To: design team
Subject: kick-off for an inline ultrasonic cake cutting machine

Our customer is a start-up that will place its first machines with pilot bakeries and then sell 20 a year. The bakeries change their cakes often, so staff must change the cutting pattern without tools. A broken machine stops a line, so wearing parts must be easy to replace.

What it must do:
- Cut sheet cakes of 400 × 600 mm, with either side leading, into rectangles down to 50 mm wide.
- Cut round cakes of 150 to 260 mm into wedges of any angle.
- Take cakes up to 70 mm tall and 10 kg each, with up to 30 kg on any belt. A half-frozen cake pushes back with up to 300 N per cut.
- Finish four sheets a minute, each in 24 equal portions.
- Cut down to the base without damaging what carries the cake.

What it must fit:
- It stands between bakery belts 700 mm wide, with their tops 915 mm above the floor.
- It may take up 5.0 × 1.5 m of floor and 2.1 m of height.
- It enters through a doorway 1.5 m wide and 2.1 m high. No section may be longer than 2.6 m.
- It weighs at most 1,300 kg, and staff roll it away to clean the floor.
- The supply is 380 V three-phase, 10 kW, and air at 6 bar.

Cakes come and go without an operator, yet no hand may reach a working blade. Safety distances follow ISO 13855. The machine is wiped down every day and never hosed. No lubricant may reach the cake.

Please come back with a layout, the main load cases and a list of what has to be tested on the first machine.

**Design reasoning**

**Two directions of cut in fifteen seconds**

Four sheets a minute leaves 15 s for each. Twenty-four portions are 4 × 6, so a sheet needs three cuts one way and five the other. I allow 1.5 s a cut: 80 mm down at 150 mm/s, 80 mm up at 400 mm/s, a 100 mm step at 500 mm/s, and about 0.5 s for starting and stopping. Moving a sheet one belt pitch, 1,106 mm at 0.3 m/s, takes 3.7 s.

One station with a turning row of blades would need 8 × 1.5 + 3.7 = 15.7 s. That is too slow, and the row would sweep a 600 mm circle. Two stations working side by side need 5 × 1.5 + 3.7 = 11.2 s. So the left bay slits lengthwise and the right bay cuts across.

Each station has its own belt, and an infeed and an outfeed belt stand on their own legs. One belt 4.4 m long would break the 2.6 m limit on sections, and it couldn't hold two cakes independently. The price is three transfers. Neighbouring belts stand 4 mm apart, but their round noses leave 48 mm between the tops.

**Blades**

At 20 kHz sound in titanium has a half wave of about 5,000 / (2 × 20,000) = 125 mm, so a blade comes out 130 mm high. Width is harder. A 610 mm horn has sideways modes close to the working one, and a single converter would have to drive all of it. I use two 305 mm blades, 1 mm apart, for the cross cut. Each has four slots to even out the edge.

The slitter needs at least 600 mm along the belt. One 305 mm blade turns, to cut wedges. A second 305 mm blade would make a 612 mm row and leave 6 mm at each end of a sheet. Two 203 mm blades make the row 714 mm and leave 57 mm, which suits a belt with a plain gearmotor.

The blades are grade 2 titanium, milled and ground. At 25 µm a plain bar sees about 2π × 0.025 / 250 × 105,000 = 66 MPa. The slots and the fillet raise that, by how much has to be worked out. Ti-6Al-4V would allow more amplitude, and I keep it in mind if fatigue tests disappoint. A booster multiplies the amplitude by (46/38)² = 1.5. It is held at its node through a sleeve with a 1 mm wall, which gives as the node swells.

**Bridges and lifts**

Both bridges travel 600 mm, so the cake lies still until all its cuts are made. Indexing the belt under fixed blades would jolt the portions already cut. Each bridge is a 20 mm aluminium plate on four 30 mm hardened bars. The slitter's bars span 1,067 mm. With the bridge at an estimated 58 kg, each carries 142 N on average, which bends it by 142 × 1,067³ / (48 × 210,000 × 39,760) = 0.43 mm at mid-span. A fixed depth would be wrong somewhere, so the depth is taught along the travel.

That rules out an air cylinder for the lift, or a crank that always stops at its dead centre. A 750 W servo turns a ball screw of 10 mm lead, which gives 2π × 2.4 × 0.9 / 0.010 = 1,350 N against 300 N of cutting. A spring brake holds the lift when the power goes.

For the traverse, 58 kg at 5 m/s² needs 290 N. A 400 W servo gives 1.27 × 20 × 0.9 / 0.0318 = 720 N. One belt at one side would rack the bridge, whose bars stand 820 mm apart, so two belts are tied by a 20 mm shaft. At the 1,300 N peak each belt takes 21 N·m from that shaft, which twists it with about 23 MPa on the 16.5 mm left at the keyway. Bending by the belts and the keyway's notch have yet to be added.

The turning blade weighs about 2 kg. A 60° step in 0.4 s needs less than 1 N·m for the blade itself, and the drive gives 34. I accept the surplus to keep to the traverse's 400 W motor size. A cut at the blade's end tips it with 300 × 0.152 = 46 N·m, so it hangs in a 120 mm crossed roller bearing. Turned square, the blade reaches under the bridge. The bridge's lower edge is therefore at 1,232 mm, above the raised blade's top at 1,224.

**A flat place to stop a blade**

A cut ends 0.3 mm above the belt. The belt runs on a 4 mm stainless anvil over four tubes, milled level after welding. Between tubes 280 mm apart, 300 N along a 600 mm edge bends it by about 0.2 mm. A 2 mm sheet would bend eight times as much. If the taught depth is lost, hard stops hold the edge 1 mm into the 2 mm belt: the belt is scarred, but even with the bars' sag the blade stays about 0.5 mm above the steel. The stops' two M6 screws grip with only about 2 × 7,000 × 0.15 = 2,100 N, though, and the drive peaks at 4,000 N: its downward push must be limited, or the stops pinned.

A belt with 30 kg of cake drags with about 0.3 × 34 × 9.81 = 100 N, and its gearmotor pulls 24 / 0.05 = 480 N. The right station's belt has a servo, so that a sheet stops where its cross cuts are due. The slitter's belt has an encoder. A round cake runs up to a light barrier and backs by 183 mm less its radius, which puts its middle under the turning blade.

**Hands and cakes through the same opening**

A hood that keeps hands away by distance alone would have to reach about 850 mm from the blades. It would cover more than half of each end belt, and those belts are wiped every day. I put a light curtain across each belt opening instead. With an assumed stop time of 90 ms, ISO 13855 asks for 2,000 × 0.09 = 180 mm, and the nearest blade is 212 mm away. The curtains are never muted. All blades stop while a cake passes and the belts run on, so cakes have to move between cuts. Eight doors with clear panes close the sides, each pair on a magnetic guard lock. The stop gate works at 1.5 bar, at most 121 N.

**Making, assembly and service**

Twenty a year doesn't pay for moulds or dies. The frame is welded 304 tube, because the grooves of bolted profile hold crumbs. Sheet is laser-cut and folded, aluminium plates are laser-cut or milled and then anodised, and axles are turned. Motors, screws, guides, bearings, generators and controls are bought, apart from one relay board.

The inner conveyors go in through the frame's ends, then the cross gantry from the rear and the slitter from the left. Each gantry floats 3.5 mm on its lugs until its bars run true. Cabinet, guards and doors follow, and the end conveyors roll up last. An energy chain in a trough under the cabinet feeds each bridge. The leads of the belts' motors run along the lower frame, and those of the end belts through a tube in each stand. Stacks are reached through the doors. Plated guides run in food-grade grease, and a cup hangs under each screw.

**Check against the brief**

The new blades, the gap rollers and the other changes asked for above and below aren't in the model that follows, and they hold up its release.

- Floor and height: met, 4,440 × 1,340 × 1,907 mm of 5,000 × 1,500 × 2,100 mm.
- Doorway and sections: met. The tunnel, 1,340 mm wide and 1,907 mm high, passes 1,500 × 2,100 mm. It is the longest, about 2,340 mm of 2,600 mm with its castors turned outwards.
- Mass: about 1,000 kg by estimate, to be weighed. Even if the tunnel alone weighed that, its four castors would carry 250 kg on average. An uneven floor can leave two opposite ones to carry nearly all of it, which would overload castors for 300 kg by two thirds, so each is made for 500 kg.
- Belt height and width: met, 915 and 700 mm. The gaps to the bakery's belts depend on their noses, which have to be asked for; small portions need a roller at the outfeed's too.
- Sheets either way: met for reach. A 600 mm sheet has only 5.5 mm to spare at each end of the cross blades, so the infeed's side guide must be set well. Whether a sheet keeps that line over two transfers is to be tested; otherwise the right station needs a guide too.
- Wedges to 260 mm: missed until the gap rollers are in. A narrow wedge that travels rim first tips a third of its cake's radius out, 25 to 43 mm, and the belt noses leave 48 mm. The cut itself is met where opposite wedges are equal and the cake has come in along the side guide, since the 305 mm blade cuts right across. An odd number needs cuts that end at the middle, with bridge and belt shifting in between: to be tested. Small cakes miss some of these: at 150 mm, a cut to the front needs the bridge 48 mm beyond its travel, so the guide must be able to stand that much further in.
- 70 mm tall: missed for a clean cut. The blade is 6 mm thick only up to 58 mm. At 70 mm its shoulder opens the cut to about 12 mm. The slots also begin 33 mm above the edge and will collect crumbs. The thin part must reach 13 mm higher, the blades be retuned and a way to clean the slots be found.
- 50 mm portions: missed. The blades reach them, but they tip 25 mm out and the belt noses leave 48 mm. A slim free-turning roller, propped from below, must split each gap into steps of 24 mm and sit close enough to the belts to keep fingers out. A fixed strip would stall the last row, with only 2 mm of each portion still on a belt. Between the noses there is room for a roller about 12 mm thick, and its props have to pass the 4 mm between the belts: how they do so has to be worked out. Whether portions cross the roller without tipping or stalling is to be tested.
- Cut to the base: to be tested. The gaps of 1 and 2 mm between blades may leave a thread of cake. At 300 N the slitter's bars and the anvil also give about 0.4 mm together, so a hard cake may stay joined at its base. With the 0.3 mm gap that leaves 0.7 mm, so each cut dwells at its taught depth while bars and anvil spring back and close the 0.4 mm.
- 300 N and 30 kg: met. The lifts push with 1,350 N, and a loaded belt drags with 100 N of the 480 N that its motor gives.
- Four sheets a minute: 11.2 s calculated, which leaves 3.8 s for five dwells at the base, to be tested with real cake and with the blades restarting after each transfer.
- 10 kW: five generators, three lifts, two end belts and the 24 V supply come to 8.0 kW while cutting. Losses are to be measured. Generators and drives run at 220 V from a neutral, which the bakery has to confirm.
- Hand safety: to be tested. It rests on the 90 ms.
- Pattern changes without tools: met, from the touchscreen. If the side guide has to move, staff loosen two hand knobs, whose nuts are riveted into the bed; plain bolts would need spanners.
- No lubricant on the cake: seals and cups are in place, to be tested over a long run.
- Wearing parts: met for the blades, which unscrew from a stud behind the doors. Met for the conveyor belts too, as their seam opens with a pull-out pin; a hot splice would have to be made in place. The seam is flush with the belt so that no blade hits it, though one that loses its taught depth right there may cut it open. Whether crumbs collect in it is to be tested.
- Rolling away: every section stands on braked castors. The push that it takes is to be tested.
- Daily wiping: to be tested. Bridges and leads above the belts have many edges to reach.
- Air at 6 bar: met, as the machine regulates it down to 5.

design.py (build123d, millimetres) builds the pieces and their assembly, and ends with product, the parts list, where each made piece names the folder of its shop programs. Its other words: bodies: what moves as one, the first standing still; joins: how the copies of a body hold; joints: a tree, each at 0 in the pose drawn; stops: copies that meet at the end of a range; couples: gears, screws, belts and cables; cables: drawn only; order: each copy with the way it comes from, and how far; show: about six seconds of the product at work; carries: the load of its use; yearly: how many are made in a year; spec: the ratings, loads, sizes and flows of such a product; drives: what moves each axis; tools: tool points with their payload; tolerances: datums, sizes and fits that matter, by piece. Part 1 of 6:

FILE: design.py
"""Inline ultrasonic cake cutter: four belts, a three-blade slitter with a swivel, a two-blade cross cutter and a stop gate."""

import math
from contextlib import contextmanager

from build123d import *


PX, NX, PY, NY, PZ, NZ = (1, 0, 0), (-1, 0, 0), (0, 1, 0), (0, -1, 0), (0, 0, 1), (0, 0, -1)
SIDES = (-1, 1)  # front and rear, or left and right
UP = (Align.CENTER, Align.CENTER, Align.MIN)
DOWN = (Align.CENTER, Align.CENTER, Align.MAX)
CLEAR = {3: 3.4, 4: 4.5, 5: 5.5, 6: 6.6, 8: 9, 10: 11, 12: 13.5, 16: 17}  # clearance holes
PITCH = {3: 0.5, 4: 0.7, 5: 0.8, 6: 1, 8: 1.25, 10: 1.5, 12: 1.75, 12.7: 1.27, 16: 2, 20: 2.5}
LEAD_IN = 0.5  # chamfer on bores, spigots and shaft ends
M4, M5, M6, M5_FLAT = (4, 6, 16, False), (5, 7, 18, False), (6, 9, 21, False), (5, 7, 18, True)  # rivet nuts: thread, hole, length, flat head
RIVET_HEAD = 1
DOWEL_D, DOWEL_L, DOWEL_DEPTH = 6, 20, 12  # ISO 2338


def grid(w, h, x=0, y=0):
    """The corners of a rectangle."""
    return [(x + i * w / 2, y + j * h / 2) for i in SIDES for j in SIDES]


def pair(w, x=0, y=0):
    """Two points side by side."""
    return [(x + i * w / 2, y) for i in SIDES]


def column(h, x=0, y=0):
    """Two points one above the other."""
    return [(x, y + j * h / 2) for j in SIDES]


def spread(a, b, count):
    """Evenly spaced values from a to b."""
    return [a + (b - a) * k / (count - 1) for k in range(count)]


def ring(d, count, start=0, x=0, y=0):
    """Points on a bolt circle."""
    turns = [math.radians(start + 360 * k / count) for k in range(count)]
    return [(x + d / 2 * math.cos(a), y + d / 2 * math.sin(a)) for a in turns]


# ---------------------------------------------------------------- Frame
LENGTH, WIDTH, HEIGHT = 2200, 1200, 1900
TUBE, TUBE_R = 50, 4
POST_TUBE, RAIL_TUBE, LEG_TUBE = (TUBE, TUBE, 3), (TUBE, TUBE, 2), (60, 40, 3)  # width, depth, wall
DUCT_TUBE, CROSS_TUBE = (TUBE, 40, 2), (40, 40, 2)
IN_X, IN_Y = LENGTH / 2 - TUBE, WIDTH / 2 - TUBE  # inner faces of the corner posts
POST_X, POST_Y, MID_X = IN_X + TUBE / 2, IN_Y + TUBE / 2, -125
FOOT_Z, CAP_T = 125, 8
TOP_CAP_T = 2  # posts and legs are welded shut at the top, and ground flush
LOW_Z, END_RAIL_Z, SILL_Z, HEADER_Z, TOP_Z = 210, 745, 775, 1625, HEIGHT - TUBE / 2  # centre lines of the rails
POST_Z = FOOT_Z + CAP_T
BAYS = {"Short": (-IN_X, MID_X - TUBE / 2), "Long": (MID_X + TUBE / 2, IN_X)}
LUG, LUG_T, LUG_HOLE, LUG_PITCH, LUG_BORE = (60, 210), 8, 35, 90, 17  # the gantries float 3.5 each way until they are aligned and bolted
SHIM, SHIM_T = (30, 120), 3  # takes up what the welded frame is off
TAB, TAB_T, TAB_HOLE = (55, 40), 6, 38
FLOOR_Z, FLOOR_T, ROOF_T = HEADER_Z + TUBE / 2, 3, 1.5  # thicknesses
DECK_Z = FLOOR_Z + FLOOR_T
LID_TAPE, LID_Z, LID_RIB = (20, 3), HEIGHT + 2, (25, 1060)  # a ribbed lid on foam tape over each bay
LID_ENDS = {"Short": (-POST_X, MID_X - 11), "Long": (MID_X + 11, POST_X)}
LID_SCREW_X = {bay: spread(x0 + 60, x1 - 60, count) for (bay, (x0, x1)), count in zip(BAYS.items(), (4, 5))}
LID_SCREW_Y = spread(-480, 480, 5)

CASTOR_H, WHEEL_D, WHEEL_W, CASTOR_TRAIL = 96, 75, 32, 26
CASTOR_PLATE, CASTOR_HOLES, STEM_D, STEM_L = (100, 80), grid(74, 54), 20, 70

# ---------------------------------------------------------------- Doors, guards and panels
SHEET_T = 2
DOOR_Z, DOOR_H, DOOR_DEPTH, DOOR_GAP, DOOR_SPLIT = 1200, 795, 15, 2, 3
DOOR_W = {bay: (x1 - x0 - 2 * DOOR_GAP - DOOR_SPLIT) / 2 for bay, (x0, x1) in BAYS.items()}
DOOR_SWING = 120
HINGE_SPAN = {"Short": 456, "Long": 600}
HINGE_LEAF, HINGE_T, KNUCKLE_D, HINGE_HOLE, HINGE_PITCH, HINGE_LUG = (25, 56), 3.5, 10, 15, 34, 4.5
WINDOW, PANE_LAP, PANE_T = (200, 470), 20, 4
PANE_SCREWS = grid(216, 260) + column(486)
LATCH, LATCH_IN, LATCH_SPINDLE, LATCH_SCREWS = (38, 145), 48, 45, (-50, 5)
CAM, CAM_T, CAM_SQUARE = (80, 20), 3, 8
INTERLOCK, INTERLOCK_PITCH = (120, 20, 22), 80
STRIKE, BOLT_PLATE, STRIKE_T = (52, 22), (100, 54), 3  # what the guard lock pulls on
TARGET_D, TARGET_AT = 12, (26, 11)  # the coded tag that the lock reads
BOLT, BOLT_D, BOLT_AXIS, BOLT_THROW, BOLT_IN, BOLT_SCREWS = (50, 22, 1.5), 6, 6, 12, 85, grid(26, 15, -32)
CURTAIN, CURTAIN_X, CURTAIN_Z = (30, 160, 25), 1085, 1000  # light curtains across both belt openings, 212 or more from a blade
GUARD_Z, GUARD_T, GUARD_X, GUARD_GAP = (1075, 1597), 5, 1090, 3
GUARD_SIDE_Z, GUARD_TOP_Y = (1180, 1485), 185
GUARD_NOTCH = (26, 24)  # for the light curtains
GUARD_SCREWS = [(s * (IN_Y - TAB_HOLE), z) for s in SIDES for z in GUARD_SIDE_Z] + pair(2 * GUARD_TOP_Y, 0, HEADER_Z - TUBE / 2 - TAB_HOLE)

PANEL_Z, PANEL_H, PANEL_DEPTH, PANEL_SCREW, PANEL_PITCH = 1750, 195, 22, 15, 110
PANEL_GAP = 3.5  # at each end; shims take up what the welded frame leaves of it
GASKET_Z, GASKET_T = (4, 10), (5, 4)  # foam tape, squeezed to 3.5 at the posts and to 2.5 at the rails
SPEED_AT, SPEED_FACE, SPEED_BODY = [(-866 + 150 * k, 15) for k in range(3)], (56, 82), (46, 60, 110)
DISPLAY_AT, DISPLAY_FACE, DISPLAY_BODY = [(-400 + 205 * k, 18) for k in range(5)], (142, 88), (118, 76, 35)
SCREEN_AT, SCREEN_FACE, SCREEN_BODY = (648, 0), (205, 149), (180, 136, 40)
BUTTON_D = 22  # IEC 60947 22 mm operators
LEGEND, LEGEND_DROP, LEGEND_T, STOP_DISC = (30, 50), 10, 1, 60
GREEN_AT = [(x, -52) for x, _ in DISPLAY_AT] + [(794, -33)]
RED_AT, START_AT, STOP_AT, ISOLATOR_AT, ISOLATOR_PITCH = (853, -33), (794, 28), (853, 28), (975, 45), 48
EARTH_STUD, LID_STUD_Y = 50, 70  # each cover has its own earth
VENT_AT, VENT, VENT_HOLE, FAN_HOLES = pair(516, 0, 5), 150, 116, grid(105, 105)  # 120 mm fan
INLET_AT, INLET_HOLE, INLET_HOLES = (-850, 0), 56, grid(60, 60)  # IEC 60309 inlet
HATCH_X, HATCH, HATCH_RIM = 760, (480, 130), 16  # in the rear panel, before the breakers and fuses

# ---------------------------------------------------------------- Conveyors
BELT_TOP, BELT_T, BELT_W = 915, 2, 700
BED_TOP = BELT_TOP - BELT_T
BELT_PITCH, BELT_A_X = 1106, -587
CONVEYORS = {"infeed": (BELT_A_X - BELT_PITCH, 1), "belt A": (BELT_A_X, 1), "belt B": (BELT_A_X + BELT_PITCH, 1), "outfeed": (BELT_A_X + 2 * BELT_PITCH, -1)}  # middle, hand
RAIL_Y, RAIL_T, RAIL_Z, RAIL_END, RAIL_CUT = 420, 8, 790, 549, (94, 58)
BED_Y, BED_L, BED_T, ANVIL_T = RAIL_Y - RAIL_T, 1028, 2, 4  # bed and anvil
CROSS_X, ANVIL_SCREW_Y = (-420, -140, 140, 420), 385
ANVIL_TUBE, ANVIL_SKIM = (40, 40, 3), 1  # the four tubes under an anvil are milled level after welding
ROLLER_D, ROLLER_BORE, ROLLER_L = 40, 28, 816
AXLE_D, AXLE_SHOULDER, AXLE_SEAT, AXLE_END, AXLE_FLOAT = {"Nose": 20, "Snub": 25}, 19, 14.98, 12, 0.25
BEARING_6002, ROLLER_SEAT = (15, 32, 9), 31.98  # pressed into the roller, N7; it slides on the axle, g6
NOSE_X, NOSE_Z = RAIL_END - ROLLER_D / 2, BED_TOP - ROLLER_D / 2
DRIVE_X, DRUM_Z, SNUB_X, SNUB_Z = -18, 632, 71, 724
DRUM_D, DRUM_TUBE, DRUM_L, DISC_T = 100, (88.9, 3), 740, 6
CROWN, CROWN_L = 0.5, 250  # the lagging is straight over its middle and tapers to both ends, which centres the belt
SHAFT_D, DRUM_SHAFT = 20, (-468, 520)
CORE_D, CORE_Y, CORE_TAPER, CENTRE_HOLE = 35, (-416, 376), 8, (6, 12)  # the drum shaft is thicker where the discs are welded
KEY_W, KEY_SUNK, KEY_L, DRUM_KEY_Y = 6, 3.5, 32, 478  # DIN 6885 A
PLATE_W, PLATE_Z, PLATE_T = 244, (565, 855), 12
PLATE_Y = RAIL_Y + PLATE_T
PLATE_BOLTS = pair(160, 0, 820) + [(0, 803)]
TIE_D, TIE_AT = 16, pair(220, 0, 578)
SLOT_W, SLOT_X = 12.4, 38
JACK, JACK_X, JACK_PITCH, JACK_AXIS = (20, 66, 16), 112, 46, 8
UNIT_SIDE, UNIT_HOLES, UNIT_FLANGE, UNIT_H, UNIT_CLEAR = 86, grid(64, 64), 12, 33.3, 35  # UCF204
GEAR_HOLES, GEAR_W, WORM_OFFSET = grid(96, 96), 92, 50
ENCODER, ENCODER_MAGNET, ENCODER_GAP = (44, 18), (13, 5, 10), 1  # it reads a magnet screw in the end of belt A's drum shaft
COVER, COVER_Z, COVER_T = (132, 93), (375, 700), 1.5
LEG_SPAN = {"infeed": 720, "outfeed": 660}
LEG_Y = RAIL_Y - LEG_TUBE[1] / 2
LEG_PLATE, LEG_PLATE_Z, LEG_PLATE_T, LEG_BOLTS = 100, (740, 795, 872), 5, pair(60, 0, 840) + [(0, 810)]
TIE_Z, DUCT_END, DUCT_CAP_T = 215, 1110, 2
LINK, LINK_T, LINK_PITCH = (326, 60), 10, 30
FOOT, FOOT_T, FOOT_X, FOOT_HOLE, FOOT_BORE = (50, 36), 6, 400, 22, 11
NOSE_SLIDE, NOSE_T = (95, 24), 10
NOSE_BLOCK_X, NOSE_BLOCK_Z, NOSE_SCREWS = (425, 440, 535), (857, 881, 905), [(445, 869), (520, 869)]
NOSE_SUNK, NOSE_JACKS = 6, (470, 505)
GUIDE, GUIDE_X, GUIDE_T, GUIDE_PITCH, GUIDE_SCREW_Y = (400, 112, 70), -77, 3, 344, 390
GUIDE_Y, GUIDE_SLOT, GUIDE_SPACER = 300, 20, (20, 5.3, 3)  # its face stands over the belt, within the cross blades' reach
APRON, APRON_Z, APRON_TAB, APRON_TAB_X = (110, 116), 908, (340, 48), 260  # closes the gap beside an inner conveyor to 20
APRON_SCREWS, APRON_ACCESS = pair(400, 0, 880) + pair(720, 0, 880), 12
TRAY_X, TRAY_Z, TRAY, TRAY_T, TRAY_LIP = -460, 724, (92, 76), 1.5, (36, 60)
HANGER, HANGER_T, HANGER_X, HANGER_SCREWS = (40, 104), 3, -447, (802, 822)
EYE_X, EYE_Z, EYE_D, EYE_PLATE, EYE_T, EYE_SCREWS = 50, 940, 18, (30, 85), 3, (880, 900)
STATION_Z, STATION_PITCH = 690, 84  # end stops on the rear legs

# ---------------------------------------------------------------- Ultrasonic stack; heights are above the cutting edge
EDGE_GAP, OVERRUN = 0.3, 1  # a cut ends above the belt, at a depth taught along the travel; the hard stop lies within the belt, above the anvil
BLADE_W, SHORT_W, BLADE_H, SHOULDER_T, WEB_T = 305, 203, 130, 20, 6
BLADE_GAP, SWIVEL_GAP = 1, 2  # between two blades on one plate, and to the blade that turns
SHOULDER_Z, BLEND_R, BEVEL, EDGE_LAND = 75, 25, 7, 0.4  # the shoulder's height tunes the blade: 150 Hz a mm
BLADE_SLOTS, BLADE_SLOT, BLADE_SLOT_Z = {BLADE_W: spread(-93, 93, 4), SHORT_W: spread(-54, 54, 3)}, (8, 62), 64
STUD_D, STUD_L, STUD_DEPTH = 12.7, 30, 17  # 1/2-20 UNF
BOOSTER_H, BOOSTER_D = 118, (38, 46)  # a half wave in this titanium
NODE_D, NODE = 48, (50, 54)  # the collar at the booster's node
GRIP_WALL, GRIP_D, GRIP_RING, GRIP_CLEAR = 1, 56, (64, 74), 51  # the thin sleeve from that collar to the ring that is clamped
GRIP_Z, CONVERTER_Z = BLADE_H + GRIP_RING[0], BLADE_H + BOOSTER_H
FRONT_D, FRONT_H, PIEZO_D, PIEZO_H, BACK_H, BOLT_L = 38, 62, 50, 22, 17, 60  # inside of the converter
O_RING, LAND_Z, FLANGE_D, FRONT_FLANGE, GROOVE_W = (54, 4), 48, 58.5, (52, 56), 4.6  # the can rides on two O-rings at the node
CAN_D, CAN_T, CAN_H, LID_T = 63.5, 1.5, 129, 4
CAN_RING, CAN_STOP = (41, 8), (56, 2)  # bore and thickness of the rings below and above them
CAN_LEAD, CAN_LEAD_ANGLE = 3, 15  # below the lower ring the bore opens to the O-rings' free size, ISO 3601-2
CAN_Z = FRONT_FLANGE[0] - GROOVE_W - CAN_RING[1]
CAN_TOP, AIR_AT, EXHAUST_AT = CAN_Z + CAN_H + LID_T, (20, 0), (-20, 0)
CLAMP_W, CLAMP_H, CLAMP_LEDGE, CLAMP_CAP, CLAMP_SPLIT, CLAMP_PITCH, CLAMP_DOWELS = 100, 30, 18, 40, 1, 76, 50
CLAMP_SCREW_Z = CLAMP_LEDGE + (GRIP_RING[1] - GRIP_RING[0]) / 2  # the cap's screws pull level with the middle of the ring

# ---------------------------------------------------------------- Lifts; "out" is measured from the bridge's face
STROKE, LOWEST_Z = 180, BELT_TOP - OVERRUN
BRIDGE_T, LIFT_T, STACK_OUT = 20, 15, 120
RAIL_SEAT, RAIL_SEAT_Z = (26, 2), (1220, 1565)  # milled to 18 from the bridge's back; each rail lies against the outer wall
CARRIAGE_L, CARRIAGE_H, CARRIAGE_HOLES, CARRIAGE_Z = 92, 30, (32, 50), 385  # 20 mm profile rail
GUIDE_RAIL_L, GUIDE_RAIL_SPAN, GUIDE_RAIL_HOLES = STROKE + CARRIAGE_L, 160, [60 * k for k in range(-2, 3)]
GUIDE_RAIL_Z = LOWEST_Z + STROKE / 2 + CARRIAGE_Z
RAIL_STOP = (20, 18, 20)
LIFT_BACK = CARRIAGE_H - RAIL_SEAT[1]
LIFT_FACE = LIFT_BACK + LIFT_T
LIFT_Z = (153, 215, 350, 431)  # foot, knee, waist and top of a lift plate
SWIVEL_W, LIFT_TOP_W = 230, 212
SCREW_BACK, SCREW_D, SCREW_LEAD, SCREW_L, SCREW_Z = BRIDGE_T + 28, 20, 10, 247, 1342  # BK15 centre height 28
SUPPORT_Z, SUPPORT_HOLES = 1358.5, (54, 15)
NUT_D, NUT_HOLES, NUT_BLOCK, NUT_Z, NUT_SCREWS = 36, ring(47, 4, 45) + pair(47), (62, 24, 40), 195, 28  # DIN 69051 nut
NUT_SLOT, NUT_SLOT_Z = 70, (1104, 1336)
NUT_FLOAT = 0.5  # the nut finds the screw's line before it is tightened
CUP, CUP_WALL, CUP_Z = (36, 12), 1.5, 1078  # catches the grease that runs down a ball screw
CUP_ARM, CUP_ARM_T, CUP_ARM_U, CUP_SCREWS = (24, 215), 3, 50, (1248, 1278)
SEAT_Z, NOTCH_W, MOTOR_PLATE, MOTOR_PLATE_T, MOTOR_PLATE_PITCH = 1435, 134, (130, 92), 15, 110
SEAT_RELIEF = 5
SERVO_PILOT, SERVO_HOLES, COUPLING_Z = 70, ring(90, 4, 45), 1385  # 80 mm servo flange
SWITCH, SWITCH_HOLES, LIFT_SWITCH = (50, 15, 12), (34, 45), (-104, 1490)

SWIVEL_U, SHELF_T, SHELF, SHELF_SCREWS = -48, 20, (-113, 88), (-98, -18, 62)  # swivel
RING_D, RING_BORE, RING_T, RING_OUTER, RING_INNER = 120, 55, 15, 105, 65  # crossed roller bearing
SHELF_DOWELS, RING_PILOT, RING_SUNK = (-78, 42), RING_D + 0.04, 2
SEAL_D, SEAL_T, RING_RELIEF = 72, 8, (93, 2)  # the housing shoulder of an RU85: it carries the outer ring only
SPINDLE_D, SPINDLE_BORE, SPINDLE_L, SPINDLE_SEAT, SPINDLE_RELIEF = 78, 42, 45, 8, 16
SKIRT_D, SKIRT_L, HOME_FLAT, HOME_GAP = 53, 14, 4, 2.5  # the home switch drops out where a flat on the spindle's skirt passes
HOME_Y = -SKIRT_D / 2 - HOME_GAP
PULLEY_SUNK = 3  # a recess centres the big pulley on the spindle's flange
TOOTH, SWIVEL_TEETH, SWIVEL_BELT_W, SWIVEL_C = 5, (60, 20), 32, 94.6  # AT5 belt, 400 long
GEAR_PLATE, GEAR_PLATE_T, GEAR_PLATE_Z, SPACER_AT, PLANET_PILOT, PLANET_HOLES = (72, 96), 10, 248, grid(52, 78), 40, ring(52, 4, 0)
SHELF_Z = LIFT_Z[0] + SHELF_T
UNION_D, UNION_Z, UNION_FLATS, UNION_PORTS = 36, (8, 56), (30, 12), (32, 46)  # the rotary joint on the swivel's converter
TORQUE_FORK_W, TORQUE_FORK_T, FORK_PITCH = 50, 3, 30

# ---------------------------------------------------------------- Gantries; u runs along the bridge, and "back" away from the blades
BAR_D, BAR_SUNK, BUSH_D, BUSH_L, BUSH_FLANGE, BUSH_HOLES = 30, 5, 45, 123, 10, 60
END_T, BRIDGE_EAR = 15, 45
TRAVEL_TEETH, TRAVEL_BELT_W, BAND_T, BAND_SQUEEZE = 40, 16, 1.5, 0.2  # an AT5 belt has a back of 1.5 under teeth of 1.2
PULLEY_R = TRAVEL_TEETH * TOOTH / (2 * math.pi)
BAND_R = PULLEY_R - 0.6  # the belt lies on the tooth tips
BRACKET_T, BRACKET_IN, BRACKET_H, BRACKET_PITCH, BRACKET_TIP = 15, 60, 100, 30, 50
TRAVEL_GEAR_W, TRAVEL_GEAR_HOLES = 80, ring(76, 4)[1:]
IDLER_REACH, IDLER_IN, IDLER_H, IDLER_TIP = 45, 14, 60, 30
BELT_CLAMP, BELT_CLAMP_PITCH, BELT_CAP, BELT_CLAMP_SCREWS = (54, 94, 28), (42, 44), (80, 8), 22
TOOTH_GAP, TOOTH_GAPS = (22, 3.5, 1.3), 16  # the clamp grips eight teeth of each end of the belt
CHAIN_D, CHAIN_R, CHAIN_Z, CHAIN_SPARE = 35, 105, 1593, 30  # a closed energy chain lies on its side in a trough under the cabinet
TROUGH_U, TROUGH_Y, TROUGH_Z, TROUGH_LIP = (-247, 50), (-490, 380), 1556, 15  # from the chain's moving run, and from the middle of the travel
BOX, BOX_PITCH, BOX_Z = (54, 80, 45), 96, 1601  # junction box at the chain's moving end
FEED_BOX, FEED_WINDOW, FEED_PITCH = (72, 72, 76), 44, 58  # and at its fixed end
TOW_U, TOW_Z, TOW_T, TOW_SCREWS = (-58, -30, 56, 82), (1490, 1545, 1580, 1622), 5, pair(30, 0, 1505)  # the tow arm reaches round the trough's edge
CORNER, CORNER_H = (-85, 38), 250
BEAM_H = 210
TWIN_U = 238
SWIVEL_LIFT_U = TWIN_U - BLADE_GAP / 2 - SHORT_W - SWIVEL_GAP - BLADE_W / 2 - SWIVEL_U
SLITTER = dict(name="Slitter", at=(-600, 154), turn=0, half=410, belt_z=1390, bars=180, front=-689 + SHIM_T, back=381, shaft=336, range=(-364, 236),
               lifts=(TWIN_U, SWIVEL_LIFT_U), blade=SHORT_W, edge=1040, servo=-1, chain=-200, low=1232, top=1550)
CROSS = dict(name="Cross", at=(250, 0), turn=90, half=330, belt_z=1265, bars=150, front=-785, back=335 - SHIM_T, shaft=210, range=(-490, 110),
             lifts=(0,), blade=BLADE_W, edge=1025, servo=1, chain=-270, low=1082, top=1550)
CROSS_WINDOWS, SLITTER_WINDOW = pair(440, 0, 1245), (-270, 1325)  # lightening

GATE_X, GATE_W, GATE_Z, GATE_T, GATE_RANGE = (972, 1048), 520, (957, 1012), 3, (-40, 60)
GATE_HOLES, GATE_HOLE_D = pair(440, 0, 42), 9
GATE_BAR, GATE_ROD_D, GATE_ROD_L, GATE_ROD_Y = (40, 300, 15), 16, 280, 127
GATE_BUSH_Z, GATE_BUSH_H, GATE_BUSH_HOLES = 1207, 19, (36, 60)
CYLINDER_X, CYLINDER_Z, CYLINDER_HOLES, MOUNT, MOUNT_PITCH = 1010, 1190, grid(32.5, 32.5), (52, 80, 20), 60  # ISO 15552, bore 32
PORT_D, PORT_PITCH, PORT_Z, ELBOW = 9.73, 0.907, (14, 180), (15, 23.5)  # G1/8
BEAM_X = IN_X - END_T

# ---------------------------------------------------------------- Inside the cabinet
GENERATOR, GENERATOR_AT = (150, 300, 130), [(x, -270) for x, _ in DISPLAY_AT]
DRIVE, DRIVE_AT = (55, 170, 160), [(-420 + 120 * k, 170) for k in range(7)]
GENERATOR_PORTS = {"converter": (25, 92, 6), "mains": (50, 102, 12), "start": (-50, 92, 8)}  # across, height, cable
DRIVE_PORTS = {"motor": (-16, 92, 9), "mains": (16, 127, 12), "bus": (-16, 142, 5), "stop": (16, 92, 5)}
SUPPLY, SUPPLY_AT, FILTER, FILTER_AT = (115, 215, 30), (-620, -230), (60, 150, 65), (640, 160)
VALVE, VALVE_AT, BOARD, BOARD_AT, BOARD_HOLES, BOARD_LIFT = (22, 90, 35), (940, 150), (220, 100, 1.6), (-900, 200), grid(210, 90) + grid(70, 90), 10
VALVE_BASE, DUMP_AT = (3 * VALVE[0], *VALVE[1:]), (870, 150)  # regulator, gate valve and cooling valve stand side by side
BOARD_PLUGS = {"supply": (-70, -42), "inputs": (0, -42), "generators": (-70, 42), "Slitter": (18, 42), "Cross": (70, 42)}
DIN_L, DIN_AT, DIN_PITCH = 520, {"control": (780, -190), "power": (HATCH_X, 420)}, 500
TRAY_WAY, TRAY_WAY_AT, TRAY_WAY_PITCH = (1900, 100, 20), (-20, -20), 1800
ENTRY_D, ENTRY_PITCH = 75, 12  # sealed entries in the floor, pierced for each cable
ENTRIES = {"rear": (0, 480), "front": (10, -495), "gate": (1000, 10)}
LAMP_L, LAMP_AT, LAMP_PITCH = 600, [(-620, 520), (500, 520)], 630
REGULATOR_Z, BOND_Z = (440, 560), 488
EARTH_AT, EARTH_PITCH = (-860, -150), 100


# ================================================================ Features that many pieces share
def facing(point, way):
    """A place whose z points along way."""
    return Location(Plane(point, z_dir=way))


def frame(origin, x_dir, z_dir):
    return Location(Plane(origin, x_dir, z_dir))


def on_top(points, z):
    return [Pos(x, y, z) for x, y in points]


def from_below(points, z):
    return [facing((x, y, z), NZ) for x, y in points]


def drill(points, d):
    """Through holes along z."""
    with Locations(*points):
        Hole(d / 2)


def tap_blind(places, d, depth):
    """Threads at their major diameter, with three pitches of tap drill under them."""
    with Locations(*places):
        CounterBoreHole(round(d - PITCH[d], 1) / 2, d / 2, depth, depth + 3 * PITCH[d])


def countersink(places, d):
    """For ISO 10642 heads."""
    with Locations(*places):
        CounterSinkHole(CLEAR[d] / 2, 1.12 * d + 0.05, counter_sink_angle=90)


def bore(places, d, depth=None):
    """A seat with its lead-in."""
    with Locations(*places):
        Hole(d / 2, depth)
        Cone(d / 2, d / 2 + LEAD_IN, LEAD_IN, align=DOWN, mode=Mode.SUBTRACT)


def outline(points, radius=0):
    with BuildSketch() as shape:
        with BuildLine():
            Polyline(*points, close=True)
        make_face()
        if radius:
            fillet(shape.vertices(), radius)
    return shape.sketch


def mirrored(half):
    """An outline from its right half."""
    return half + [(-x, y) for x, y in reversed(half)]


def oblong(w, h, radius=2, x=0, y=0):
    with BuildSketch() as shape:
        with Locations((x, y)):
            RectangleRounded(w, h, radius) if radius else Rectangle(w, h)
    return shape.sketch


def tube_section(w, h, wall):
    with BuildSketch() as section:
        RectangleRounded(w, h, TUBE_R)
        RectangleRounded(w - 2 * wall, h - 2 * wall, TUBE_R - wall, mode=Mode.SUBTRACT)
    return section.sketch


def rivet_holes(nuts, wall):
    """For (place, rivet nut); all but the flat heads lie flush."""
    for place, (_, hole, _, flat) in nuts:
        with Locations(place):
            Hole(hole / 2, wall + 1) if flat else CounterSinkHole(hole / 2, hole / 2 + RIVET_HEAD, wall + 1, 90)


def tube(section, length, nuts=(), plain=()):
    """A length of box tube along z, with holes through one wall for rivet nuts, and plain ones as (place, diameter)."""
    with BuildPart() as part:
        extrude(tube_section(*section), amount=length)
        rivet_holes(nuts, section[2])
        for place, d in plain:
            with Locations(place):
                Hole(d / 2, section[2] + 1)
    return part.part


def round_tube(d, wall, length):
    with BuildPart() as part:
        with BuildSketch():
            Circle(d / 2)
            Circle(d / 2 - wall, mode=Mode.SUBTRACT)
        extrude(amount=length)
    return part.part


def turned(profile):
    """The half section (radius, z) of a turned piece."""
    with BuildSketch(Plane.XZ) as half:
        with BuildLine():
            Polyline(*profile, close=True)
        make_face()
    return half.sketch


def channel(width, depth, t, plane):
    """A sheet folded to a U, outside sizes, with an inside radius of one thickness."""
    with BuildSketch(plane) as section:
        with Locations((0, depth)):
            RectangleRounded(width, 2 * depth, 2 * t)
            RectangleRounded(width - 2 * t, 2 * depth - 2 * t, t, mode=Mode.SUBTRACT)
            Rectangle(2 * width, 2 * depth, align=(Align.CENTER, Align.MIN), mode=Mode.SUBTRACT)
    return section.sketch


def angle(width, depth, t, plane):
    """A sheet folded to an L: its heel is the origin, its legs run along x and y."""
    with BuildSketch(plane) as section:
        with Locations((width, depth)):
            RectangleRounded(2 * width, 2 * depth, 2 * t)
            RectangleRounded(2 * width - 2 * t, 2 * depth - 2 * t, t, mode=Mode.SUBTRACT)
        Rectangle(width, depth, align=(Align.MIN, Align.MIN), mode=Mode.INTERSECT)
    return section.sketch


def pan(w, h, depth):
    """A sheet with four flanges; its face lies on z = 0."""
    extrude(channel(w, depth, SHEET_T, Plane.XZ), amount=h / 2 - 2 * SHEET_T, both=True)
    extrude(channel(h, depth, SHEET_T, Plane.YZ), amount=w / 2 - 2 * SHEET_T, both=True)


def window(points, w, h):
    """Rectangular cut-outs in a panel."""
    for x, y in points:
        extrude(oblong(w, h, 1, x, y), amount=SHEET_T, mode=Mode.SUBTRACT)


def keyway(z, length=KEY_L):
    """DIN 6885 keyway on the +x side of a shaft along z."""
    with BuildSketch(Plane((SHAFT_D / 2 - KEY_SUNK, 0, z), PZ, PX)) as slot:
        SlotOverall(length, KEY_W)
    extrude(slot.sketch, amount=KEY_SUNK, mode=Mode.SUBTRACT)


# ================================================================ Frame
def hinge_heights(bay):
    return [DOOR_Z + i * HINGE_SPAN[bay] / 2 + j * HINGE_PITCH / 2 for i in SIDES for j in SIDES]


def box_screws(size, at):
    """The two screws in the feet of a device."""
    return column(size[1] + 16, *at)


def hinge_nuts(bay, toward, side, foot):
    """In a post, for the hinges of the door that lies toward +x or -x of it."""
    x = toward * (TUBE / 2 + DOOR_GAP / 2 - HINGE_HOLE)
    return [(facing((x, side * TUBE / 2, z - foot), (0, side, 0)), M5) for z in hinge_heights(bay)]


def corner_post_nuts(end, side):
    nuts = hinge_nuts("Short" if end < 0 else "Long", -end, side, POST_Z)
    for _, z in column(PANEL_PITCH, 0, PANEL_Z - POST_Z):  # the panels bear on these heads
        nuts.append((facing((-end * TUBE / 2, side * (TUBE / 2 - PANEL_SCREW), z), (-end, 0, 0)), M5_FLAT))
        nuts.append((facing((end * (TUBE / 2 - PANEL_SCREW), -side * TUBE / 2, z), (0, -side, 0)), M5_FLAT))
    nuts += [(facing((x, -side * TUBE / 2, z), (0, -side, 0)), M5) for x, z in box_screws(CURTAIN, (end * (CURTAIN_X - POST_X), CURTAIN_Z - POST_Z))]
    if end > 0 and side > 0:  # the air regulator hangs here, beside the frame's bonding bolt
        nuts += [(facing((0, -TUBE / 2, z - POST_Z), NY), M5) for z in REGULATOR_Z] + [(facing((TUBE / 2, 0, BOND_Z - POST_Z), PX), M6)]
    return nuts


def make_corner_post(end, side):
    return tube(POST_TUBE, HEIGHT - TOP_CAP_T - POST_Z, corner_post_nuts(end, side))


MIDDLE_FOOT = LOW_Z + TUBE / 2


def middle_post_nuts(side):
    return hinge_nuts("Short", -1, side, MIDDLE_FOOT) + hinge_nuts("Long", 1, side, MIDDLE_FOOT)


def make_middle_post(side):
    return tube(POST_TUBE, HEADER_Z - TUBE / 2 - MIDDLE_FOOT, middle_post_nuts(side))


def make_low_rail():
    return tube(RAIL_TUBE, 2 * IN_X)


HEADER_NUTS = [(facing((0, -TUBE / 2, IN_X + x), NY), M4) for bay in BAYS.values() for x, _ in pair(INTERLOCK_PITCH, sum(bay) / 2)]


def make_header_rail(side):
    """The slide bolt of each bay's second door enters its underside."""
    across, along = side * (TUBE / 2 - DOOR_DEPTH - BOLT_AXIS), side * (DOOR_SPLIT / 2 + SHEET_T + BOLT_IN)
    return tube(POST_TUBE, 2 * IN_X, HEADER_NUTS, [(facing((across, -TUBE / 2, IN_X + sum(bay) / 2 + along), NY), BOLT_D + 3) for bay in BAYS.values()])


TOP_NUTS = [(facing((0, TUBE / 2, IN_X + x), PY), M5) for row in LID_SCREW_X.values() for x in row]


def make_top_rail():
    return tube(POST_TUBE, 2 * IN_X, TOP_NUTS)


def make_sill(bay):
    return tube(RAIL_TUBE, BAYS[bay][1] - BAYS[bay][0])


def lid_nuts(offsets):
    return [(facing((x, TUBE / 2, IN_Y + y), PY), M5) for x in offsets for y in LID_SCREW_Y]


END_NUTS, MIDDLE_NUTS = lid_nuts([0]), lid_nuts([LID_ENDS["Short"][1] - MID_X, LID_ENDS["Long"][0] - MID_X])


def make_cross_rail(nuts=()):
    return tube(RAIL_TUBE, 2 * IN_Y, nuts)


def nut_pair(section, middle, pitch, nut):
    """Two rivet nuts along the +y face of a tube."""
    return [(facing((0, section[1] / 2, z), PY), nut) for z, _ in pair(pitch, middle)]


LINK_RAIL_NUTS, BEARER_NUTS = nut_pair(POST_TUBE, IN_Y, LINK_PITCH, M6), nut_pair(LEG_TUBE, IN_Y, 2 * (RAIL_Y + FOOT_HOLE), M6)


def make_link_rail():
    return tube(POST_TUBE, 2 * IN_Y, LINK_RAIL_NUTS)


def make_bearer():  # carries an inner conveyor
    return tube(LEG_TUBE, 2 * IN_Y, BEARER_NUTS)


def make_leg_cap(section):
    with BuildPart() as cap:
        extrude(oblong(*section[:2], TUBE_R), amount=CAP_T)
        drill([(0, 0)], STEM_D)
    return cap.part


def make_top_cap(section):
    with BuildPart() as cap:
        extrude(oblong(*section[:2], TUBE_R), amount=TOP_CAP_T)
    return cap.part


def make_castor_plate():
    with BuildPart() as plate:
        extrude(oblong(*CASTOR_PLATE, 5), amount=CAP_T)
        drill([(0, 0)], STEM_D)
        drill(CASTOR_HOLES, 8)
    return plate.part


def make_gantry_lug():
    with BuildPart() as lug:
        extrude(oblong(*LUG, 0, LUG[0] / 2), amount=LUG_T)
        drill(column(LUG_PITCH, LUG_HOLE), LUG_BORE)
    return lug.part


def make_gantry_shim():
    with BuildPart() as shim:
        extrude(oblong(*SHIM, 3), amount=SHIM_T)
        drill(column(LUG_PITCH), CLEAR[10])
    return shim.part


def make_guard_tab():
    with BuildPart() as tab:
        extrude(oblong(*TAB, 0, TAB[0] / 2), amount=TAB_T)
        fillet(tab.edges().filter_by(Axis.Z).group_by(Axis.X)[-1], 8)
        drill([(TAB_HOLE, 0)], 6)
    return tab.part


def floor_nuts():
    """For the devices on the floor and the lamps under it; their ends are closed, as the cake runs below."""
    devices = [(GENERATOR, at) for at in GENERATOR_AT] + [(DRIVE, at) for at in DRIVE_AT] + [(SUPPLY, SUPPLY_AT), (FILTER, FILTER_AT), (VALVE_BASE, VALVE_AT), (VALVE, DUMP_AT)]
    rails = [p for at in DIN_AT.values() for p in pair(DIN_PITCH, *at)] + pair(TRAY_WAY_PITCH, *TRAY_WAY_AT) + pair(EARTH_PITCH, *EARTH_AT)
    places = on_top([p for size, at in devices for p in box_screws(size, at)] + rails, FLOOR_T) + from_below([p for at in LAMP_AT for p in pair(LAMP_PITCH, *at)], 0)
    return [(place, M5) for place in places]


def gantry_place(g):
    return Pos(*g["at"], 0) * Rot(0, 0, g["turn"])


def feed_place(g):
    """Under the floor, where the energy chain begins: at the middle of the travel."""
    return gantry_place(g) * Pos(g["chain"] - 2 * CHAIN_R, sum(g["range"]) / 2 + BRIDGE_T - BOX[2] + FEED_BOX[1] / 2, FLOOR_Z)


def make_cabinet_floor():
    notch_x, notch_y = IN_X - 1, IN_Y - 1
    with BuildPart() as floor:
        extrude(outline(mirrored([(notch_x, -POST_Y), (notch_x, -notch_y), (POST_X, -notch_y), (POST_X, notch_y), (notch_x, notch_y), (notch_x, POST_Y)])), amount=FLOOR_T)
        drill(list(ENTRIES.values()), ENTRY_D)
        with BuildSketch():
            with Locations(*[Pos(0, 0, -FLOOR_Z) * feed_place(g) for g in (SLITTER, CROSS)]):
                RectangleRounded(FEED_WINDOW, FEED_WINDOW, 4)
                with Locations(*column(FEED_PITCH)):
                    Circle(CLEAR[5] / 2)
        extrude(amount=FLOOR_T, mode=Mode.SUBTRACT)
        rivet_holes(floor_nuts(), FLOOR_T)
        drill([(BOARD_AT[0] + x, BOARD_AT[1] + y) for x, y in BOARD_HOLES], 3)
    return floor.part


def lid_screws(bay):
    return [(x, s * POST_Y) for x in LID_SCREW_X[bay] for s in SIDES] + [(x, y) for x in LID_ENDS[bay] for y in LID_SCREW_Y]


def make_lid(bay):
    """Its origin is the middle of the cabinet; the two lids meet on the middle cross rail."""
    end = math.copysign(LENGTH / 2, sum(BAYS[bay]))
    with BuildPart() as lid:
        extrude(oblong(abs(end - MID_X) - 2, WIDTH - 2, TUBE_R, (end + MID_X) / 2), amount=ROOF_T)
        drill(lid_screws(bay), CLEAR[5] + 1)
        drill([(BAYS[bay][0] + EARTH_STUD, LID_STUD_Y)], 5)
    return lid.part


def make_lid_rib():
    leg, long = LID_RIB
    with BuildPart() as rib:
        extrude(angle(leg, leg, ROOF_T, Plane.XZ), amount=long / 2, both=True)
    return rib.part


# ================================================================ Doors, guards and panels
def door_hinges(bay):
    """The hinge pins, on a door whose hinged edge is at -x."""
    return column(HINGE_SPAN[bay], -DOOR_W[bay] / 2 - DOOR_GAP / 2)


def latch_x(bay):
    return DOOR_W[bay] / 2 - LATCH_IN


def make_door(bay, latch=False):
    with BuildPart() as door:
        pan(DOOR_W[bay], DOOR_H, DOOR_DEPTH)
        with BuildSketch():
            SlotOverall(WINDOW[1], WINDOW[0], rotation=90)
        extrude(amount=SHEET_T, mode=Mode.SUBTRACT)
        drill(PANE_SCREWS, CLEAR[4])
        drill([p for x, y in door_hinges(bay) for p in column(HINGE_PITCH, x + HINGE_HOLE, y)], CLEAR[5])
        if latch:
            drill([(latch_x(bay), LATCH_SPINDLE)], 20)
            drill([(latch_x(bay), y) for y in LATCH_SCREWS], CLEAR[4])
    return door.part


def make_pane():
    with BuildPart() as pane:
        with BuildSketch():
            SlotOverall(WINDOW[1] + 2 * PANE_LAP, WINDOW[0] + 2 * PANE_LAP, rotation=90)
        extrude(amount=PANE_T)
        drill(PANE_SCREWS, 5)  # room for the pane to move with heat
    return pane.part


def make_strike_plate():
    """Ferritic, for the guard lock's magnet; its origin is the latch door's upper corner."""
    with BuildPart() as plate:
        extrude(oblong(*STRIKE, 0, -STRIKE[0] / 2, -STRIKE[1] / 2), amount=STRIKE_T)
        drill([(-TARGET_AT[0], -TARGET_AT[1])], TARGET_D + 0.2)
    return plate.part


def make_bolt_plate():
    """The other door's strike, which carries its slide bolt; y points down."""
    with BuildPart() as plate:
        extrude(oblong(*BOLT_PLATE, 0, -BOLT_PLATE[0] / 2, BOLT_PLATE[1] / 2), amount=STRIKE_T)
        drill([(-TARGET_AT[0], TARGET_AT[1])], TARGET_D + 0.2)
        drill([(across - BOLT_IN, -along) for along, across in BOLT_SCREWS], 3)
    return plate.part


def make_latch_cam():  # reaches behind the other door's flange
    with BuildPart() as cam:
        extrude(oblong(*CAM, 6, CAM[0] / 2 - 12), amount=CAM_T)
        extrude(oblong(CAM_SQUARE + 0.2, CAM_SQUARE + 0.2, 0), amount=CAM_T, mode=Mode.SUBTRACT)
    return cam.part


def make_end_guard():
    (low, top), w, (notch_w, notch_h) = GUARD_Z, IN_Y - GUARD_GAP, GUARD_NOTCH
    with BuildPart() as guard:
        extrude(outline(mirrored([(w - notch_w, 0), (w - notch_w, notch_h), (w, notch_h), (w, top - low)]), 5), amount=GUARD_T)
        drill([(y, z - low) for y, z in GUARD_SCREWS], 8)
    return guard.part


def panel_stud(opening):
    return frame((EARTH_STUD - opening / 2, -PANEL_H / 2, PANEL_SCREW), PX, PY)


def panel(opening):
    """A cabinet panel between two posts, screwed through its end flanges. Seen from inside: its y points down."""
    length = opening - 2 * PANEL_GAP
    pan(length, PANEL_H, PANEL_DEPTH)
    with Locations(*[facing((x, y, PANEL_SCREW), PX) for x, y in grid(length, PANEL_PITCH)]):
        Hole(CLEAR[5] / 2, 2 * SHEET_T)
    with Locations(panel_stud(opening)):
        Hole(5 / 2, 2 * SHEET_T)


def bezel_screws(face, body, at=(0, 0)):
    """Two screws from behind, in the wider margin of a panel instrument."""
    return pair((face[0] + body[0]) / 2 + 1, *at) if face[0] - body[0] > face[1] - body[1] else column((face[1] + body[1]) / 2 + 1, *at)


INSTRUMENTS = {"Speed controller": (SPEED_FACE, SPEED_BODY, SPEED_AT), "Generator display": (DISPLAY_FACE, DISPLAY_BODY, DISPLAY_AT), "Touchscreen": (SCREEN_FACE, SCREEN_BODY, [SCREEN_AT])}


def make_control_panel():
    with BuildPart() as front:
        panel(2 * IN_X)
        for face, body, places in INSTRUMENTS.values():
            window([(x, -z) for x, z in places], body[0] + 1, body[1] + 1)
            drill([p for x, z in places for p in bezel_screws(face, body, (x, -z))], CLEAR[4])
        drill([(x, -z) for x, z in GREEN_AT + [RED_AT, START_AT, STOP_AT]], BUTTON_D + 0.4)
        drill([(ISOLATOR_AT[0], -ISOLATOR_AT[1])], 10)
        drill(pair(ISOLATOR_PITCH, ISOLATOR_AT[0], -ISOLATOR_AT[1]), CLEAR[4])
    return front.part


HATCH_SCREWS = grid(HATCH[0], HATCH[1] + HATCH_RIM) + column(HATCH[1] + HATCH_RIM)


def make_rear_panel():
    with BuildPart() as rear:
        panel(2 * IN_X)
        window([(-HATCH_X, 0)], *HATCH)
        drill([(x - HATCH_X, y) for x, y in HATCH_SCREWS], CLEAR[4])
        drill([(-INLET_AT[0], -INLET_AT[1])], INLET_HOLE)
        drill([(x - INLET_AT[0], y - INLET_AT[1]) for x, y in INLET_HOLES], CLEAR[5])
    return rear.part


def make_vent_panel():
    with BuildPart() as end:
        panel(2 * IN_Y)
        drill(VENT_AT, VENT_HOLE)
        drill([(x + u, y + v) for x, y in VENT_AT for u, v in FAN_HOLES], CLEAR[4])
    return end.part


def make_cable_tray():
    with BuildPart() as tray:
        extrude(channel(TRAY_WAY[1], TRAY_WAY[2], SHEET_T, Plane.YZ), amount=TRAY_WAY[0] / 2, both=True)
        drill(pair(TRAY_WAY_PITCH), CLEAR[5])
    return tray.part


def make_relay_board():  # starts the five generators and releases the three lift brakes
    with BuildPart() as board:
        extrude(oblong(*BOARD[:2], 0), amount=BOARD[2])
        drill(BOARD_HOLES, 3.2)
    return board.part


# ================================================================ Conveyors
def leg_places(name):
    return [x for x, _ in pair(LEG_SPAN[name], DRIVE_X)]


def make_side_rail(kind):
    """y is the height above its lower edge. On an end conveyor +x points to the tunnel."""
    def lowered(points):
        return [(x, z - RAIL_Z) for x, z in points]

    with BuildPart() as rail:
        extrude(outline(mirrored([(RAIL_END - RAIL_CUT[0], 0), (RAIL_END, RAIL_CUT[1]), (RAIL_END, BED_TOP - RAIL_Z)]), 12), amount=RAIL_T)
        drill(lowered([(DRIVE_X + x, z) for x, z in PLATE_BOLTS]), 8)
        drill(lowered([(-NOSE_X, NOSE_Z)]), CLEAR[8])
        if kind == "inner":
            drill(lowered([(NOSE_X, NOSE_Z)]), CLEAR[8])
            drill(lowered([(EYE_X, z) for z in EYE_SCREWS] + APRON_SCREWS), 5)
        else:
            with BuildSketch():  # the inner nose roller slides to track the belt
                with Locations(*lowered([(NOSE_X - 3, NOSE_Z)])):
                    SlotCenterToCenter(8, CLEAR[8])
            extrude(amount=RAIL_T, mode=Mode.SUBTRACT)
            drill(lowered([(leg + x, z) for leg in leg_places(kind) for x, z in LEG_BOLTS]), 8)
            drill(lowered(NOSE_SCREWS), 6)
        if kind == "outfeed":
            drill(lowered([(HANGER_X, z) for z in HANGER_SCREWS]), CLEAR[5])
    return rail.part


ANVIL_SEAT = ANVIL_TUBE[1] / 2 - ANVIL_SKIM
ANVIL_NUTS = [(facing((0, ANVIL_SEAT, z), PY), M5) for z, _ in pair(2 * ANVIL_SCREW_Y, BED_Y)]
ANVIL_SCREWS = [p for x in CROSS_X for p in column(2 * ANVIL_SCREW_Y, x)]


def make_bed_tube():
    return tube(CROSS_TUBE, 2 * BED_Y)

def make_anvil_tube():
    with BuildPart() as part:
        extrude(tube_section(*ANVIL_TUBE), amount=2 * BED_Y)
        split(bisect_by=Plane.XZ.offset(-ANVIL_SEAT))
        rivet_holes(ANVIL_NUTS, ANVIL_TUBE[2])
    return part.part


def make_anvil():
    """Cold-rolled sheet, screwed on beside the belt, so that no weld warps it."""
    with BuildPart() as anvil:
        extrude(oblong(BED_L, 2 * BED_Y - 2, 0), amount=ANVIL_T)
        countersink(on_top(ANVIL_SCREWS, ANVIL_T), 5)
    return anvil.part


GUIDE_NUTS = [(place, M5) for place in on_top(pair(GUIDE_PITCH, GUIDE_X, -GUIDE_SCREW_Y), BED_T)]  # for the side guide's knobs


def make_bed(guide=False):
    with BuildPart() as bed:
        extrude(oblong(BED_L, 2 * BED_Y, 0), amount=BED_T)
        if guide:
            rivet_holes(GUIDE_NUTS, BED_T)
    return bed.part


def make_conveyor_foot():
    with BuildPart() as foot:
        extrude(oblong(*FOOT, 0, 0, FOOT[1] / 2), amount=FOOT_T)
        drill([(0, FOOT_HOLE)], FOOT_BORE)
    return foot.part


def make_roller():
    with BuildPart() as roller:
        add(round_tube(ROLLER_D, (ROLLER_D - ROLLER_BORE) / 2, ROLLER_L))
        bore([facing((0, 0, 0), NZ), Pos(0, 0, ROLLER_L)], ROLLER_SEAT, BEARING_6002[2])
    return roller.part


AXLE_ENDS = {"Nose": [(AXLE_SEAT, BED_Y)], "Snub": [(AXLE_SEAT, RAIL_Y), (AXLE_END, PLATE_Y + JACK[2])]}  # (diameter, to z) beyond the shoulder


def axle_profile(kind):
    """Half section of a roller's axle, about its middle. Its shoulders meet the inner rings only, and leave the roller end play."""
    z, r = ROLLER_L / 2 - BEARING_6002[2] - AXLE_FLOAT, AXLE_D[kind] / 2
    half = [(r, z - r + AXLE_SHOULDER / 2), (AXLE_SHOULDER / 2, z)]
    for d, to in AXLE_ENDS[kind]:
        half += [(d / 2, z), (d / 2, to - LEAD_IN), (d / 2 - LEAD_IN, to)]
        z = to
    half.append((0, z))
    return [(r, -z) for r, z in reversed(half)] + half


def make_nose_axle():
    with BuildPart() as axle:
        revolve(turned(axle_profile("Nose")), Axis.Z)
        tap_blind([facing((0, 0, s * BED_Y), (0, 0, s)) for s in SIDES], 8, 16)
    return axle.part


def make_snub_axle():
    with BuildPart() as axle:
        revolve(turned(axle_profile("Snub")), Axis.Z)
    return axle.part


def drum_shaft_end(k):
    """Half section of the front (0) or the rear (1) journal, from its end to the core."""
    end, core, s = DRUM_SHAFT[k], CORE_Y[k], SIDES[k]
    return [(SHAFT_D / 2 - 1, end), (SHAFT_D / 2, end - s), (SHAFT_D / 2, core + s * CORE_TAPER), (CORE_D / 2, core)]


def make_drum_shaft():
    with BuildPart() as shaft:
        revolve(turned([(0, DRUM_SHAFT[0]), *drum_shaft_end(0), *drum_shaft_end(1)[::-1], (0, DRUM_SHAFT[1])]), Axis.Z)
        tap_blind([facing((0, 0, z), (0, 0, s)) for z, s in zip(DRUM_SHAFT, SIDES)], *CENTRE_HOLE)
        keyway(DRUM_KEY_Y)
    return shaft.part


def make_drum_tube():
    return round_tube(*DRUM_TUBE, DRUM_L)


def make_drum_disc():
    with BuildPart() as disc:
        Cylinder(DRUM_TUBE[0] / 2 - DRUM_TUBE[1] - 0.1, DISC_T, align=UP)
        drill([(0, 0)], CORE_D + 0.2)
    return disc.part


def make_drive_plate(motor=False):
    """Its origin is the drum's axis, and its top face is the outside."""
    low, top = (z - DRUM_Z for z in PLATE_Z)
    with BuildPart() as plate:
        extrude(oblong(PLATE_W, top - low, 2, 0, (top + low) / 2), amount=PLATE_T)
        with BuildSketch():  # the snub axles slide here
            with Locations(*pair(PLATE_W, 0, SNUB_Z - DRUM_Z)):
                SlotOverall(PLATE_W - 2 * SLOT_X, SLOT_W)
        extrude(amount=PLATE_T, mode=Mode.SUBTRACT)
        drill([(0, 0)], UNIT_CLEAR)
        drill(UNIT_HOLES, 10)
        drill([(x, z - DRUM_Z) for x, z in PLATE_BOLTS], CLEAR[8])
        drill(grid(2 * JACK_X, JACK_PITCH, 0, SNUB_Z - DRUM_Z), 5)
        countersink(on_top([(x, z - DRUM_Z) for x, z in TIE_AT], PLATE_T), 6)
        if motor:
            drill(GEAR_HOLES, 8)
    return plate.part


def make_tie_rod():
    with BuildPart() as rod:
        Cylinder(TIE_D / 2, 2 * RAIL_Y)
        chamfer(rod.edges().filter_by(GeomType.CIRCLE), LEAD_IN)
        tap_blind([facing((0, 0, s * RAIL_Y), (0, 0, s)) for s in SIDES], 6, 14)
    return rod.part


def make_jack_block():
    with BuildPart() as block:
        extrude(oblong(*JACK[:2]), amount=JACK[2])
        with Locations(*on_top(column(JACK_PITCH), JACK[2])):
            CounterBoreHole(CLEAR[5] / 2, 5, 6)
        with Locations(facing((0, 0, JACK_AXIS), PX)):
            Hole(6 / 2)
    return block.part


def make_nose_block(other_hand=False):
    """Its origin is the inner corner of the step that the slide rests on."""
    x0, x1, x2 = (x - NOSE_BLOCK_X[1] for x in NOSE_BLOCK_X)
    z0, z1, z2 = (z - NOSE_BLOCK_Z[1] for z in NOSE_BLOCK_Z)
    with BuildPart() as block:
        extrude(outline([(x0, z0), (x2, z0), (x2, z1), (x1, z1), (x1, z2), (x0, z2)], 2), amount=NOSE_T)
        with Locations(*[(x - NOSE_BLOCK_X[1], z - NOSE_BLOCK_Z[1], NOSE_T) for x, z in NOSE_SCREWS]):
            CounterBoreHole(CLEAR[6] / 2, 5.5, NOSE_SUNK)
        with Locations(*[facing((x - NOSE_BLOCK_X[1], z0, NOSE_T / 2), NY) for x in NOSE_JACKS]):  # two screws level the slide
            Hole(5 / 2)
        with Locations(facing((x0, NOSE_Z - NOSE_BLOCK_Z[1], NOSE_T / 2), NX)):
            Hole(5 / 2, -x0 + 1)
        if other_hand:
            mirror(about=Plane.XY.offset(NOSE_T / 2), mode=Mode.REPLACE)
    return block.part


def make_nose_slide():
    with BuildPart() as slide:
        extrude(oblong(*NOSE_SLIDE, 2, NOSE_SLIDE[1] / 2 - NOSE_SLIDE[0] / 2), amount=NOSE_T)
        drill([(0, 0)], CLEAR[8])
    return slide.part


STATION_NUTS = nut_pair(LEG_TUBE, STATION_Z - POST_Z, STATION_PITCH, M5)


def make_stand_leg(stop=False):
    return tube(LEG_TUBE, RAIL_Z - TOP_CAP_T - POST_Z, STATION_NUTS if stop else ())


def make_leg_plate():
    low, knee, top = (z - RAIL_Z for z in LEG_PLATE_Z)
    with BuildPart() as plate:
        extrude(outline(mirrored([(LEG_TUBE[0] / 2 - 2, low), (LEG_PLATE / 2, knee), (LEG_PLATE / 2, top)]), 3), amount=LEG_PLATE_T)
        drill([(x, z - RAIL_Z) for x, z in LEG_BOLTS], CLEAR[8])
    return plate.part


TIE_Y = RAIL_Y - LEG_TUBE[1]
LINK_TIE_NUTS = nut_pair(LEG_TUBE, TIE_Y, LINK_PITCH, M6)


def make_stand_tie(link=False):
    return tube(LEG_TUBE, 2 * TIE_Y, LINK_TIE_NUTS if link else ())


def duct_length(name):
    middle, hand = CONVEYORS[name]
    return abs(middle + hand * leg_places(name)[0]) + LEG_TUBE[0] / 2 - DUCT_CAP_T - DUCT_END


DUCT_GROMMET, DUCT_HOLE_AT = (25, 19), 130  # the leads leave the long tube this far to the right of the drum
